**Kick-off: surface-mounted slide bolt for doors, with keeper**

Our hardware wholesalers want a light bolt for cupboards, shutters and shed doors, of the sort sold beside barrel bolts. It is worked by hand from one side and has no lock. We plan 200,000 sets a year.

**Fit**
- The door's edge stands 2 mm from the frame. Their faces may be up to 3 mm out of line, either way.
- The door may sag 0.5 mm after fitting and must still bolt.
- The part on the door stays within 100 x 40 mm and stands no more than 30 mm off it. The frame may show only 15 mm of face.
- Shot, the bolt reaches at least 10 mm past the door's edge. Drawn, nothing stands past that edge.
- Fitters use their own pan-head wood screws, 3.5 or 4 mm, with heads of 7 or 8 mm.

**Use**
- A push of 300 N on the door, carried by the bolt in its keeper, must bend nothing.
- The grip takes 100 N along its travel against either end, 100 N leaned on it wherever it stands, and 200 N pulled off the door with the bolt shot.
- The bolt stays where it is left, also when mounted upright. It slides with 15 N or less and does not rattle on its mounting.
- It lives indoors and in sheltered places outdoors, with some condensation.

**Mass and cost**
- At most 90 g a set without screws, since we pay for steel and freight by weight.
- Factory cost of 0.60 euro a set, packed, with tools written off over three years.

**Our means**
We have a toolroom, automatic lathes, injection moulding, presses up to 100 tonnes, spot welding, zinc die casting, powder coating and an assembly line. Regular suppliers do wire forming, cold heading, barrel plating, heat treatment, springs, screws and packaging.

# The design

Positions are measured from the door's edge into the door, and heights from the door's face.

**1. What the door asks of the bolt**

The keeper starts 2 mm beyond the door's edge. I make it 9.5 mm wide, so its far side is 11.5 mm out. The worst door load is 300 N there: 300 x 11.5 = 3,450 N·mm of bending at the door's edge.

The nose goes 12.5 mm out when shot and 3 mm inside the edge when drawn. That sets a stroke of 15.5 mm.

**2. A flat bar, not a rod**

A 6 mm round rod would carry the bending. But it can turn, so the knob would swing unless a slotted barrel held it, and each rod would need a cross hole. A flat bar cannot turn between two guides, and a press makes it with its hole. The cost aim favours the flat bar.

It is S235, 13.5 x 3 mm. Its section modulus is 13.5 x 3² / 6 = 20 mm³, so the stress is about 170 MPa against a yield of 235. At 2.5 mm thick it would reach 245 MPa. At 5 mm it would add 16 g and take the set to 98 g, over the limit.

**3. Guides folded from the plate itself**

Separate straps, riveted or welded on, mean more pieces and more handling in every set. Pressing the straps up from a closed sheet fails: each guide would stretch from 20 mm to over 32 mm, more than 60 %, and DC01 breaks at about 30 %.

So the blank is two halves that lie apart, joined only by three straps. Folding the straps up draws each half in by about 6.3 mm, until a 0.3 mm seam is left. Two straps are the guide bridges, 10 mm long. The third is a narrow loop that ties the tail together. All three take up the same length, so none is stretched. The loop's top corners are rounder and use up less sheet, so it stands slightly taller: 10.6 mm against 10.3.

The bridges start 8 and 41.5 mm from the edge. This long base keeps the rear reaction low, and the plate is still only 85.5 mm long. At 37.2 mm wide it has room for 4 mm screws beside the front bridge; at 35 mm, with the same rim, their 8 mm heads would sit on the foot of the bend.

**4. The height of the bar**

The frame may stand 3 mm proud, so the bar must run well clear of the door's face. Its back lies at 5.5 mm and its front at 8.5. The space beneath takes the spring.

The frame may also lie 3 mm back, which brings the keeper's roof down by as much. The roof's underside is therefore at 11.9 mm, 3.4 above the bar. The price is that a door flush with its frame can move almost 4 mm before the keeper holds it.

**5. Rests under the bar**

A push on the door presses the nose towards the door's face. Four tabs turned up to 5 mm catch the bar after it sinks 0.5 mm: two at the door's edge and two behind the rear bridge, for a hand leaning on the knob. The bar lies over both pairs throughout the stroke, so it never meets a tab's edge.

The bar levers between the front rests and the far end of the rear bridge, at 51.5 mm. The front pair carries 300 x 63 / 51.5 = 367 N. Each root sees 183 N x 1.8 mm / 2.43 mm³ = 136 MPa. DC01 may yield at as little as 140, and 1.5 mm sheet would reach 163. This settles the sheet at 1.8 mm.

**6. Staying where it is left**

A notch holds only at set places. Pinched bridges would be loose on one bolt and tight on the next, since sheared and bent parts vary by tenths. A bowed leaf spring absorbs that variation.

The leaf sits on two pegs midway between the bridges and presses the bar up into both. At an estimated 16 N, friction is 16 x 0.2 x 2 = 6.4 N. Bar and knob weigh about 0.35 N. An error of 0.2 mm in height changes the force by about a quarter.

It is hard-rolled 301 stainless, 0.4 mm thick. This needs no plating, which could embrittle hard strip.

**7. The knob and the two stops**

The knob is 11 mm across and 15.8 mm tall, so its top stands 24.3 mm off the door. Its foot meets the rear bridge when shot. The bar's rounded tail meets the loop's legs when drawn.

The tenon is riveted into a countersink and ends flush, because it must pass over the rear rests. C10C is soft enough to rivet. An opening in the plate admits the punch.

**8. Making 200,000 sets**

- **Plate, DC01:** the first die cuts the developed blank, the second folds the straps, and the third sizes them, turns up the rests, raises the pegs and pierces the screw holes. Inside bends are at least half a thickness, with reliefs at the strap roots.
- **Bar, S235:** pierced and blanked across the strip. A closed coining die then eases the nose, rounds the front edges and sinks the rivet's seat.
- **Leaf spring, 301:** pierced, trimmed and bowed in a progressive die, with overbend for springback.
- **Knob, C10C:** headed from wire in two blows, then neck and band are turned.
- **Keeper, DC01, 1.5 mm:** blanked and bent to a hat. The holes are pierced after bending, so they stay round.
- **Finish:** zinc, 8 micrometres, barrel plated on the loose pieces, except the stainless leaf, so that it reaches under the bridges.
- **Bought in:** strip, headed blanks and plating. The screws are the fitter's.

**9. Putting it together**

1. Lay the plate in a fixture.
2. Pass the leaf, tilted, through the front bridge and set it on its pegs.
3. Feed the bar in from the front, tail first. It rides up on the leaf's turned-down tip.
4. With the bar shot, insert the knob, support it, and rivet the tenon from behind. The bar is now captive.
5. Oil lightly, try both stops, and pack with the keeper.
6. At the door, screw on the plate, shoot the bar, set the keeper over it and screw that to the frame.

**10. Check against the brief**

- **Reach:** met; 12.5 mm out when shot, where 10 is asked, and 3 mm inside when drawn.
- **Faces 3 mm out of line:** met; the frame may lie up to 3.4 mm back or 5 mm proud.
- **Sag of 0.5 mm:** met if the keeper is centred on the bar, with 0.75 mm each side; the bar's play in the bridges may call for a nudge by hand.
- **Size on the door:** met; 85.5 x 37.2 mm within 100 x 40, and 24.3 mm high within 30.
- **Frame face of 15 mm:** met; the keeper takes 9.5 mm and the nose reaches 10.5 mm onto the frame.
- **Screws:** met for 3.5 and 4 mm, wherever the screw sits in its play. Beside the front bridge the holes stand 14.3 mm from the middle: 9.9 to the foot of the bend, 4 for half an 8 mm head and 0.4 for the play. A 3.5 mm screw with a 7 mm head needs 14.05. At 13.2 mm the larger head would overlap the foot by 0.3 mm even with the play used up. The keeper's holes stand at 9.75 + 4 + 0.25 = 14 mm by the same rule, and its ends line up with the plate's sides.
- **300 N on the door:** to be tested. The bar has margin; the front rests have very little: 136 MPa against 140, and only if both share the load evenly. Before release they need more length, or strip with a higher guaranteed yield. The keeper's bending under this load isn't shown and is still to be worked out.
- **100 N at either stop:** to be tested. The loop's legs see 50 N x 7 mm / 6.9 mm³ = 51 MPa.
- **200 N pull and 100 N lean on the knob:** to be tested. The pull puts 200 x 57 / 51.5 = 221 N on the rear bridge, which stands between screws 36 mm apart. If the plate could turn freely at those screws, each half would see 110 N x 18.5 x 17.5 / 36 / 5.2 mm³ = about 190 MPa, above DC01's 140. How far the screws stiffen it must be calculated before the dies are made; if too little, a pair has to move nearer the bridge.
- **Sliding force, staying put, no rattle:** to be tested; about 6 N expected, and nearer 5 when freshly oiled.
- **Corrosion:** to be tested.
- **Mass:** met; about 82 g against 90.
- **Cost of 0.60 euro:** not costed; this must be done, with packing and tools, before the tools are ordered. The one-piece plate, the pressed bar and the headed knob serve it.

Other trade-offs: the plate needs three dies, its fold needs a die trial before release, and the knob's neck costs a turning operation.

design.py (build123d, millimetres) builds the pieces and their assembly, and ends with product, the parts list, where each made piece names the folder of its shop programs. Its other words: bodies: what moves as one, the first standing still; joins: how the copies of a body hold; joints: a tree, each at 0 in the pose drawn; holds_by: the pair that keeps a setting, or hand, or load; loose: taken away before the rest moves; flexible: thin and springy; stops: copies that meet at the end of a range; order: each copy with the way it comes from, and how far; show: about six seconds of the product at work; stands: false if it is held, hung or bolted down; mounted: what a wall, door or bench holds; set: formed after fitting; yearly: how many are made in a year; spec: the ratings, loads, sizes and flows of such a product; turn: leaves its place by turning.

FILE: design.py
from math import cos, radians, sin, sqrt, tan

from build123d import *


CORNER_R = 0.8  # of punched outlines

# Plate: two halves, linked by two bridges and a stop loop. Folding these up draws the halves together, so all three take up
# the same length of sheet. x runs from the door's edge, z from the door's face.
SHEET = 1.8
BEND_R = SHEET / 2
PLATE_L, PLATE_W, BODY_L = 85.5, 37.2, 56.5
NECK, CROWN, TAB = (57, 12.5, 2), (71.3, 18.3, 19), (82.3, 7.4, 2)  # corners of the tail: x, y, radius
SEAM = 0.3  # the hairline between the halves
SCREW_D, SCREW_ROW = 4.8, 14.3  # clears a wood screw of 3.5 or 4 mm, and keeps its head off the bridge's foot
SCREWS = [(x, side * y) for x, y in ((12, SCREW_ROW), (33, SCREW_ROW), (69, 10.7)) for side in (1, -1)]
FRONT_X, REAR_X, BRIDGE_L, BRIDGE_GAP, BRIDGE_H = 8, 41.5, 10, 14.4, 10.3
LOOP_L, LOOP_GAP, LOOP_H, LOOP_R = 4.8, 5.2, 10.6, 1.9
LOOP_X = PLATE_L - LOOP_L
AHEAD, BEHIND, AHEAD_R, WINDOW_R = 3.5, 2.5, 3.3, 2.4  # reliefs on either side of a strap
ROOT_LAP = 0.2  # flat at the root of a bend
RIVET_END, RIVET_W = 63.2, 11.4  # opening for the riveting punch
REST_H = 5  # two rests are turned up from each half; they back the bar against the door's load and the thumb
NOSE_REST_Y, NOSE_REST_L = 5, FRONT_X - AHEAD  # root and length of the one at the door's edge
TAIL_REST_Y = RIVET_W / 2 - SHEET  # outer edge of the one at the opening's end: the pair is wider than the rivet's head
PEG_D, PEG_H, PEG_Y = 2, 1, 2.5  # half-sheared pegs for the leaf
LEAF_X = (FRONT_X + REAR_X + BRIDGE_L) / 2

# Bar: x from the knob's axis, z from the bar's back
BAR_W, BAR_T, BAR_AHEAD, BAR_BEHIND = 13.5, 3, 69.5, 8.5
TAIL_R, BAR_CORNER_R, BAR_EDGE_R = 8, 1.2, 0.5
NOSE_L, NOSE_EASE, NOSE_R = 4, 0.4, 20  # lead-in for the keeper
RIVET_HOLE, HEAD_D = 4.8, 6.5  # countersunk at the back

# Knob: z from its shoulder
KNOB_D, KNOB_H, DOME_H, DOME_EDGE_R = 11, 15.8, 2.6, 0.8
NECK_Z, NECK_R, NECK_DEPTH = 2.9, 4, 0.55
BAND_Z, GROOVE_R, GROOVE_DEPTH = 6.3, 0.5, 0.15
RINGS, RING_STEP = 5, 7.5  # rings on the dome, degrees apart
TENON_D, ROOT_R = 4.6, 0.2  # riveted, the tenon fills the hole and ends flush with the bar's back

# Leaf spring: a bow that sits on the pegs and presses the bar into both bridges. x from its middle, z from the plate's face.
LEAF_W, LEAF_T, LEAF_SEAT, LEAF_SEAT_R = 10.5, 0.4, 4, 10
LEAF_RISE, LEAF_FALL, LEAF_TIP, LEAF_CROWN_R = 18, 30, 5, 4  # its tips are turned down, so that the bar rides up on them
LEAF_HOLE = PEG_D + 0.4
LEAF_FREE = 4.5  # free, each arm stands so many degrees higher: together they press with 16 N

# Keeper
KEEPER_T, KEEPER_W, KEEPER_H, KEEPER_GAP, KEEPER_R = 1.5, 9.5, 13.4, 15, 1.2
KEEPER_HOLE, KEEPER_ROW = 4.5, 14  # seats a DIN 7996 wood screw of 3.5 or 4 mm, with a head of 7 or 8
KEEPER_L = PLATE_W  # its ends line up with the plate's sides

# Places
BAR_Z = BRIDGE_H - SHEET - BAR_T - 0.05  # the leaf presses the bar on the bridges; it is drawn just clear of them
KNOB_X, KEEPER_X = 59, -28.5  # both on the middle line of the bar
DOOR_GAP = 2  # between plate and keeper once both are screwed on

BRIDGE, LOOP = (BRIDGE_GAP, BRIDGE_H, BEND_R), (LOOP_GAP, LOOP_H, LOOP_R)  # hats: gap, height, top radius
KEEPER = (KEEPER_GAP, KEEPER_H, KEEPER_R)
STRAPS = [(FRONT_X, BRIDGE_L, BRIDGE), (REAR_X, BRIDGE_L, BRIDGE), (LOOP_X, LOOP_L, LOOP)]  # x, length, hat


def foot(gap):
    """How far from the middle a strap's foot runs out into the plate."""
    return gap / 2 + SHEET + BEND_R


def mirrored(corners):
    return corners + [(x, -y, r) for x, y, r in reversed(corners)]


def relief_ahead(x, gap, r):
    return [(x, gap / 2 + SHEET, 0), (x - AHEAD, gap / 2 + SHEET, r)]


def relief_behind(x, to_y):
    return [(x + BEHIND, to_y, CORNER_R), (x + BEHIND, BRIDGE_GAP / 2 + SHEET, WINDOW_R), (x, BRIDGE_GAP / 2 + SHEET, 0)]


# The upper half of the plate: its rim, and the parts of its inner edge between the straps and the rests
RIM = [(PLATE_L, foot(LOOP_GAP) + ROOT_LAP, 0), (PLATE_L - CORNER_R, TAB[1], CORNER_R), TAB, CROWN, NECK,
       (BODY_L, PLATE_W / 2, CORNER_R), (0, PLATE_W / 2, CORNER_R)]
FRONT_EDGE = relief_ahead(FRONT_X, BRIDGE_GAP, AHEAD_R)
MIDDLE_EDGE = relief_ahead(REAR_X, BRIDGE_GAP, AHEAD_R) + [(REAR_X - AHEAD, SEAM / 2, CORNER_R)] + relief_behind(FRONT_X + BRIDGE_L, SEAM / 2)
TAIL_EDGE = relief_ahead(LOOP_X, LOOP_GAP, WINDOW_R) + [(LOOP_X - AHEAD, SEAM / 2, CORNER_R)]
OPENING_EDGE = [(RIVET_END, RIVET_W / 2, CORNER_R)] + relief_behind(REAR_X + BRIDGE_L, RIVET_W / 2)
INNER_EDGE = (TAIL_EDGE + [(RIVET_END, SEAM / 2, 0)] + OPENING_EDGE + MIDDLE_EDGE + FRONT_EDGE
              + [(NOSE_REST_L, NOSE_REST_Y, 0), (0, NOSE_REST_Y, 0)])

TAIL_TIP = BAR_BEHIND + TAIL_R * (sqrt(2) - 1)  # where the tail's two 45 degree flanks meet
BAR_OUTLINE = [(TAIL_TIP, 0, TAIL_R)] + mirrored([(TAIL_TIP - BAR_W / 2, BAR_W / 2, BAR_CORNER_R), (NOSE_L - BAR_AHEAD, BAR_W / 2, NOSE_R),
                                                  (-BAR_AHEAD, BAR_W / 2 - NOSE_EASE, BAR_CORNER_R)])


def rounded(corners):
    """A face from its corners: x, y, radius."""
    with BuildSketch() as face:
        with BuildLine():
            FilletPolyline([c[:2] for c in corners], radius=[c[2] for c in corners], close=True)
        make_face()
    return face.sketch


def hat(span, gap, height, top_r, t=SHEET):
    """The section of a strap that is bent to a hat; the radius at its feet is half its thickness."""
    leg, low, top = (gap + t) / 2, t / 2, height - t / 2
    with BuildSketch() as section:
        with BuildLine():
            FilletPolyline((-span / 2, low), (-leg, low), (-leg, top), (leg, top), (leg, low), (span / 2, low),
                           radius=[r + t / 2 for r in (t / 2, top_r, top_r, t / 2)])
        trace(line_width=t)
    return section.sketch


def rest(root):
    """The section of a tab that is turned up from the plate."""
    r = BEND_R + SHEET / 2
    with BuildSketch() as section:
        with BuildLine():
            FilletPolyline((root + ROOT_LAP, SHEET / 2), (root - r, SHEET / 2), (root - r, REST_H), radius=r)
        trace(line_width=SHEET)
    return section.sketch


def make_plate():
    with BuildPart() as plate:
        with BuildSketch():
            add(rounded(RIM + INNER_EDGE[::-1]))
            for x, length, (gap, *_) in STRAPS:
                with Locations((x + length / 2, 0)):
                    Rectangle(length, 2 * foot(gap), mode=Mode.SUBTRACT)
        extrude(amount=SHEET)
        with BuildSketch(Plane.YZ):
            add(rest(NOSE_REST_Y))
        extrude(amount=NOSE_REST_L)
        with BuildSketch(Plane.XZ.offset(-TAIL_REST_Y)):
            add(rest(RIVET_END))
        extrude(amount=TAIL_REST_Y - SEAM / 2)
        with Locations((LEAF_X, PEG_Y, SHEET + PEG_H / 2)):
            Cylinder(PEG_D / 2, PEG_H)
        with Locations((LEAF_X, PEG_Y, PEG_H / 2)):
            Cylinder(PEG_D / 2, PEG_H, mode=Mode.SUBTRACT)
        mirror(about=Plane.XZ)
        for x, length, shape in STRAPS:
            with BuildSketch(Plane.YZ.offset(x)):
                add(hat(2 * (foot(shape[0]) + ROOT_LAP), *shape))
            extrude(amount=length)
        with Locations(SCREWS):
            Hole(SCREW_D / 2)
    return plate.part


def make_bar():
    with BuildPart() as bar:
        with BuildSketch():
            add(rounded(BAR_OUTLINE))
        extrude(amount=BAR_T)
        with BuildSketch(Plane.XZ):
            Polygon((-BAR_AHEAD, BAR_T - NOSE_EASE), (NOSE_L - BAR_AHEAD, BAR_T), (-BAR_AHEAD, BAR_T), align=None)
        extrude(amount=BAR_W, both=True, mode=Mode.SUBTRACT)
        lead_in, front = (face.edges() for face in bar.faces().sort_by(Axis.Z)[-2:])
        fillet((front - lead_in) + (lead_in - front), BAR_EDGE_R)
        with Locations(-Plane.XY):
            CounterSinkHole(RIVET_HOLE / 2, HEAD_D / 2, counter_sink_angle=90)
    return bar.part


def make_knob():
    r, head_h = KNOB_D / 2, (HEAD_D - RIVET_HOLE) / 2
    dome_r = (r**2 + DOME_H**2) / (2 * DOME_H)
    with BuildPart() as knob:
        with BuildSketch(Plane.XZ) as profile:
            with BuildLine():
                axis = Line((0, KNOB_H), (0, -BAR_T))
                side = Polyline(axis @ 1, (HEAD_D / 2, -BAR_T), (RIVET_HOLE / 2, head_h - BAR_T), (RIVET_HOLE / 2, 0),
                                (r, 0), (r, KNOB_H - DOME_H))
                RadiusArc(axis @ 0, side @ 1, dome_r)
            make_face()
            for corner, radius in ((side @ 1, DOME_EDGE_R), ((r, 0), ROOT_R)):
                fillet(profile.vertices().sort_by_distance(corner)[0], radius)
            with Locations((r - NECK_DEPTH + NECK_R, NECK_Z)):
                Circle(NECK_R, mode=Mode.SUBTRACT)
            with Locations((r - GROOVE_DEPTH + GROOVE_R, BAND_Z)):
                Circle(GROOVE_R, mode=Mode.SUBTRACT)
            with Locations((0, KNOB_H - dome_r)):
                with PolarLocations(dome_r - GROOVE_DEPTH + GROOVE_R, RINGS, 90 - RINGS * RING_STEP, RINGS * RING_STEP):
                    Circle(GROOVE_R, mode=Mode.SUBTRACT)
        revolve(axis=Axis.Z)
    return knob.part


def leaf_arm():
    """The corners of an arm's middle line: seat, crown and tip."""
    rise, fall, r = radians(LEAF_RISE), radians(LEAF_FALL), LEAF_CROWN_R + LEAF_T / 2
    lift = BAR_Z - SHEET - LEAF_T + r * (cos((fall - rise) / 2) / cos((fall + rise) / 2) - 1)
    x, z = LEAF_SEAT + lift / tan(rise), LEAF_T / 2 + lift
    return [(LEAF_SEAT, LEAF_T / 2), (x, z), (x + LEAF_TIP * cos(fall), z - LEAF_TIP * sin(fall))]


def make_leaf_spring():
    with BuildPart() as leaf:
        with BuildSketch(Plane.XZ):
            with BuildLine():
                FilletPolyline([(-x, z) for x, z in reversed(leaf_arm())] + leaf_arm(),
                               radius=[r + LEAF_T / 2 for r in (LEAF_CROWN_R, LEAF_SEAT_R, LEAF_SEAT_R, LEAF_CROWN_R)])
            trace(line_width=LEAF_T)
        extrude(amount=LEAF_W / 2, both=True)
        tips = leaf.edges().filter_by(lambda edge: abs(edge.length - LEAF_T) < 0.01).group_by(Axis.X)
        fillet(tips[0] + tips[-1], CORNER_R)
        with GridLocations(0, 2 * PEG_Y, 1, 2):
            Hole(LEAF_HOLE / 2)
    return leaf.part


def make_keeper():
    with BuildPart() as keeper:
        with BuildSketch(Plane.YZ):
            add(hat(KEEPER_L, *KEEPER, KEEPER_T))
        extrude(amount=KEEPER_W / 2, both=True)
        ends = keeper.edges().filter_by(Axis.Z).group_by(Axis.Y)
        fillet(ends[0] + ends[-1], CORNER_R)
        with GridLocations(0, 2 * KEEPER_ROW, 1, 2):
            Hole(KEEPER_HOLE / 2)
    return keeper.part


AXIS_Z = PLATE_W / 2
DOOR = Location((0, 0, AXIS_Z), (90, 0, 0))
SHOOT = KNOB_X - KNOB_D / 2 - REAR_X - BRIDGE_L  # until the knob meets the rear bridge
TAIL_NEST = 0.3  # how far the round tail enters the stop loop
DRAW = LOOP_X - KNOB_X - BAR_BEHIND + TAIL_NEST  # until the tail meets the stop loop
FIT = -DOOR_GAP - KEEPER_W / 2 - KEEPER_X  # the keeper comes loose, and is set at the door's edge before it is screwed on

if __name__ == "__main__":
    assembly = Compound(children=[
        DOOR * make_plate(),  # Plate-1
        DOOR * Pos(KNOB_X, 0, BAR_Z) * make_bar(),  # Bar-1
        DOOR * Pos(LEAF_X, 0, SHEET) * make_leaf_spring(),  # Leaf spring-1
        DOOR * Pos(KNOB_X, 0, BAR_Z + BAR_T) * make_knob(),  # Knob-1
        DOOR * Pos(KEEPER_X, 0, 0) * make_keeper(),  # Keeper-1
    ])

product = {
    "name": "Flat slide door bolt with keeper",
    "yearly": 200000,
    "pieces": {
        "Plate": {"folder": "plate", "material": "steel DC01", "finish": "zinc steel"},
        "Bar": {"folder": "bar", "material": "mild steel S235", "finish": "zinc steel"},
        "Leaf spring": {"folder": "leaf_spring", "material": "stainless spring steel 301", "finish": "stainless steel", "flexible": True},
        "Knob": {"folder": "knob", "material": "cold-heading steel C10C", "finish": "zinc steel", "set": True},
        "Keeper": {"folder": "keeper", "material": "steel DC01", "finish": "zinc steel"},
    },
    "bodies": {"door": ["Plate-1", "Leaf spring-1"], "bolt": ["Bar-1", "Knob-1"], "keeper": ["Keeper-1"]},
    "joins": [["Knob-1", "Bar-1", "stake"]],
    "joints": [
        {"name": "slide", "type": "slide", "on": "door", "moves": "bolt", "at": [KNOB_X, -BAR_Z - BAR_T / 2, AXIS_Z], "axis": [1, 0, 0],
         "range": [-SHOOT, DRAW], "holds_by": ["Leaf spring-1", "Bar-1"]},  # by friction, about 6 N
        {"name": "fit keeper", "type": "slide", "on": "door", "moves": "keeper", "at": [KEEPER_X, 0, AXIS_Z], "axis": [1, 0, 0],
         "range": [0, FIT], "loose": True},
    ],
    "stops": [{"joint": "slide", "at": -SHOOT, "between": ["Knob-1", "Plate-1"]},
              {"joint": "slide", "at": DRAW, "between": ["Bar-1", "Plate-1"]}],
    "order": [
        {"put": ["Plate-1"]},
        {"put": ["Leaf spring-1"], "turn": {"at": [LEAF_X + LEAF_SEAT, -SHEET, AXIS_Z], "axis": [0, 0, 1], "angle": 2},
         "path": [[0, -1.6, 0], [-12, 0, 0], [0, -1.7, 0], [-45, 0, 0]]},  # tilted, through the front bridge and onto the pegs
        {"put": ["Bar-1"], "from": [-1, 0, 0], "travel": 70},  # its tail rides up on the leaf's tip and presses the arms down
        {"put": ["Knob-1"], "from": [0, -1, 0], "travel": 15},  # riveted from behind with the bar shot, through the plate's opening
        {"put": ["Keeper-1"], "from": [0, -1, 0], "travel": 15},  # only packed with the bolt, and put on at the door
    ],
    "show": [{"move": {"slide": DRAW}, "seconds": 1}, {"move": {"fit keeper": FIT}, "seconds": 1},
             {"move": {"slide": -SHOOT}, "seconds": 1.4}, {"move": {"slide": DRAW}, "seconds": 1.3},
             {"move": {"slide": -SHOOT}, "seconds": 1.3}],
    "stands": False,
    "mounted": ["Plate-1", "Keeper-1"],  # on door and frame, by the fitter's eight wood screws, which are left out
    "spec": {
        "grams": 82,
        "work": [{"drive": "slide", "by": "finger", "out": "slide", "travel": 15}],
        "loads": [{"on": "Bar-1", "newtons": 300, "way": [0, 1, 0], "at": [-DOOR_GAP - KEEPER_W / 2, -BAR_Z - BAR_T, AXIS_Z]},
                  {"on": "Keeper-1", "newtons": 300, "way": [0, -1, 0], "at": [KEEPER_X, KEEPER_T - KEEPER_H, AXIS_Z]},
                  {"on": "Knob-1", "newtons": 200, "way": [0, -1, 0]},  # the rivet's proof load, with the bolt shot
                  {"on": "Knob-1", "newtons": 100, "way": [0, 1, 0]},  # a hand that leans on the knob
                  {"joint": "slide", "newtons": 100}],  # against either stop
    },
}
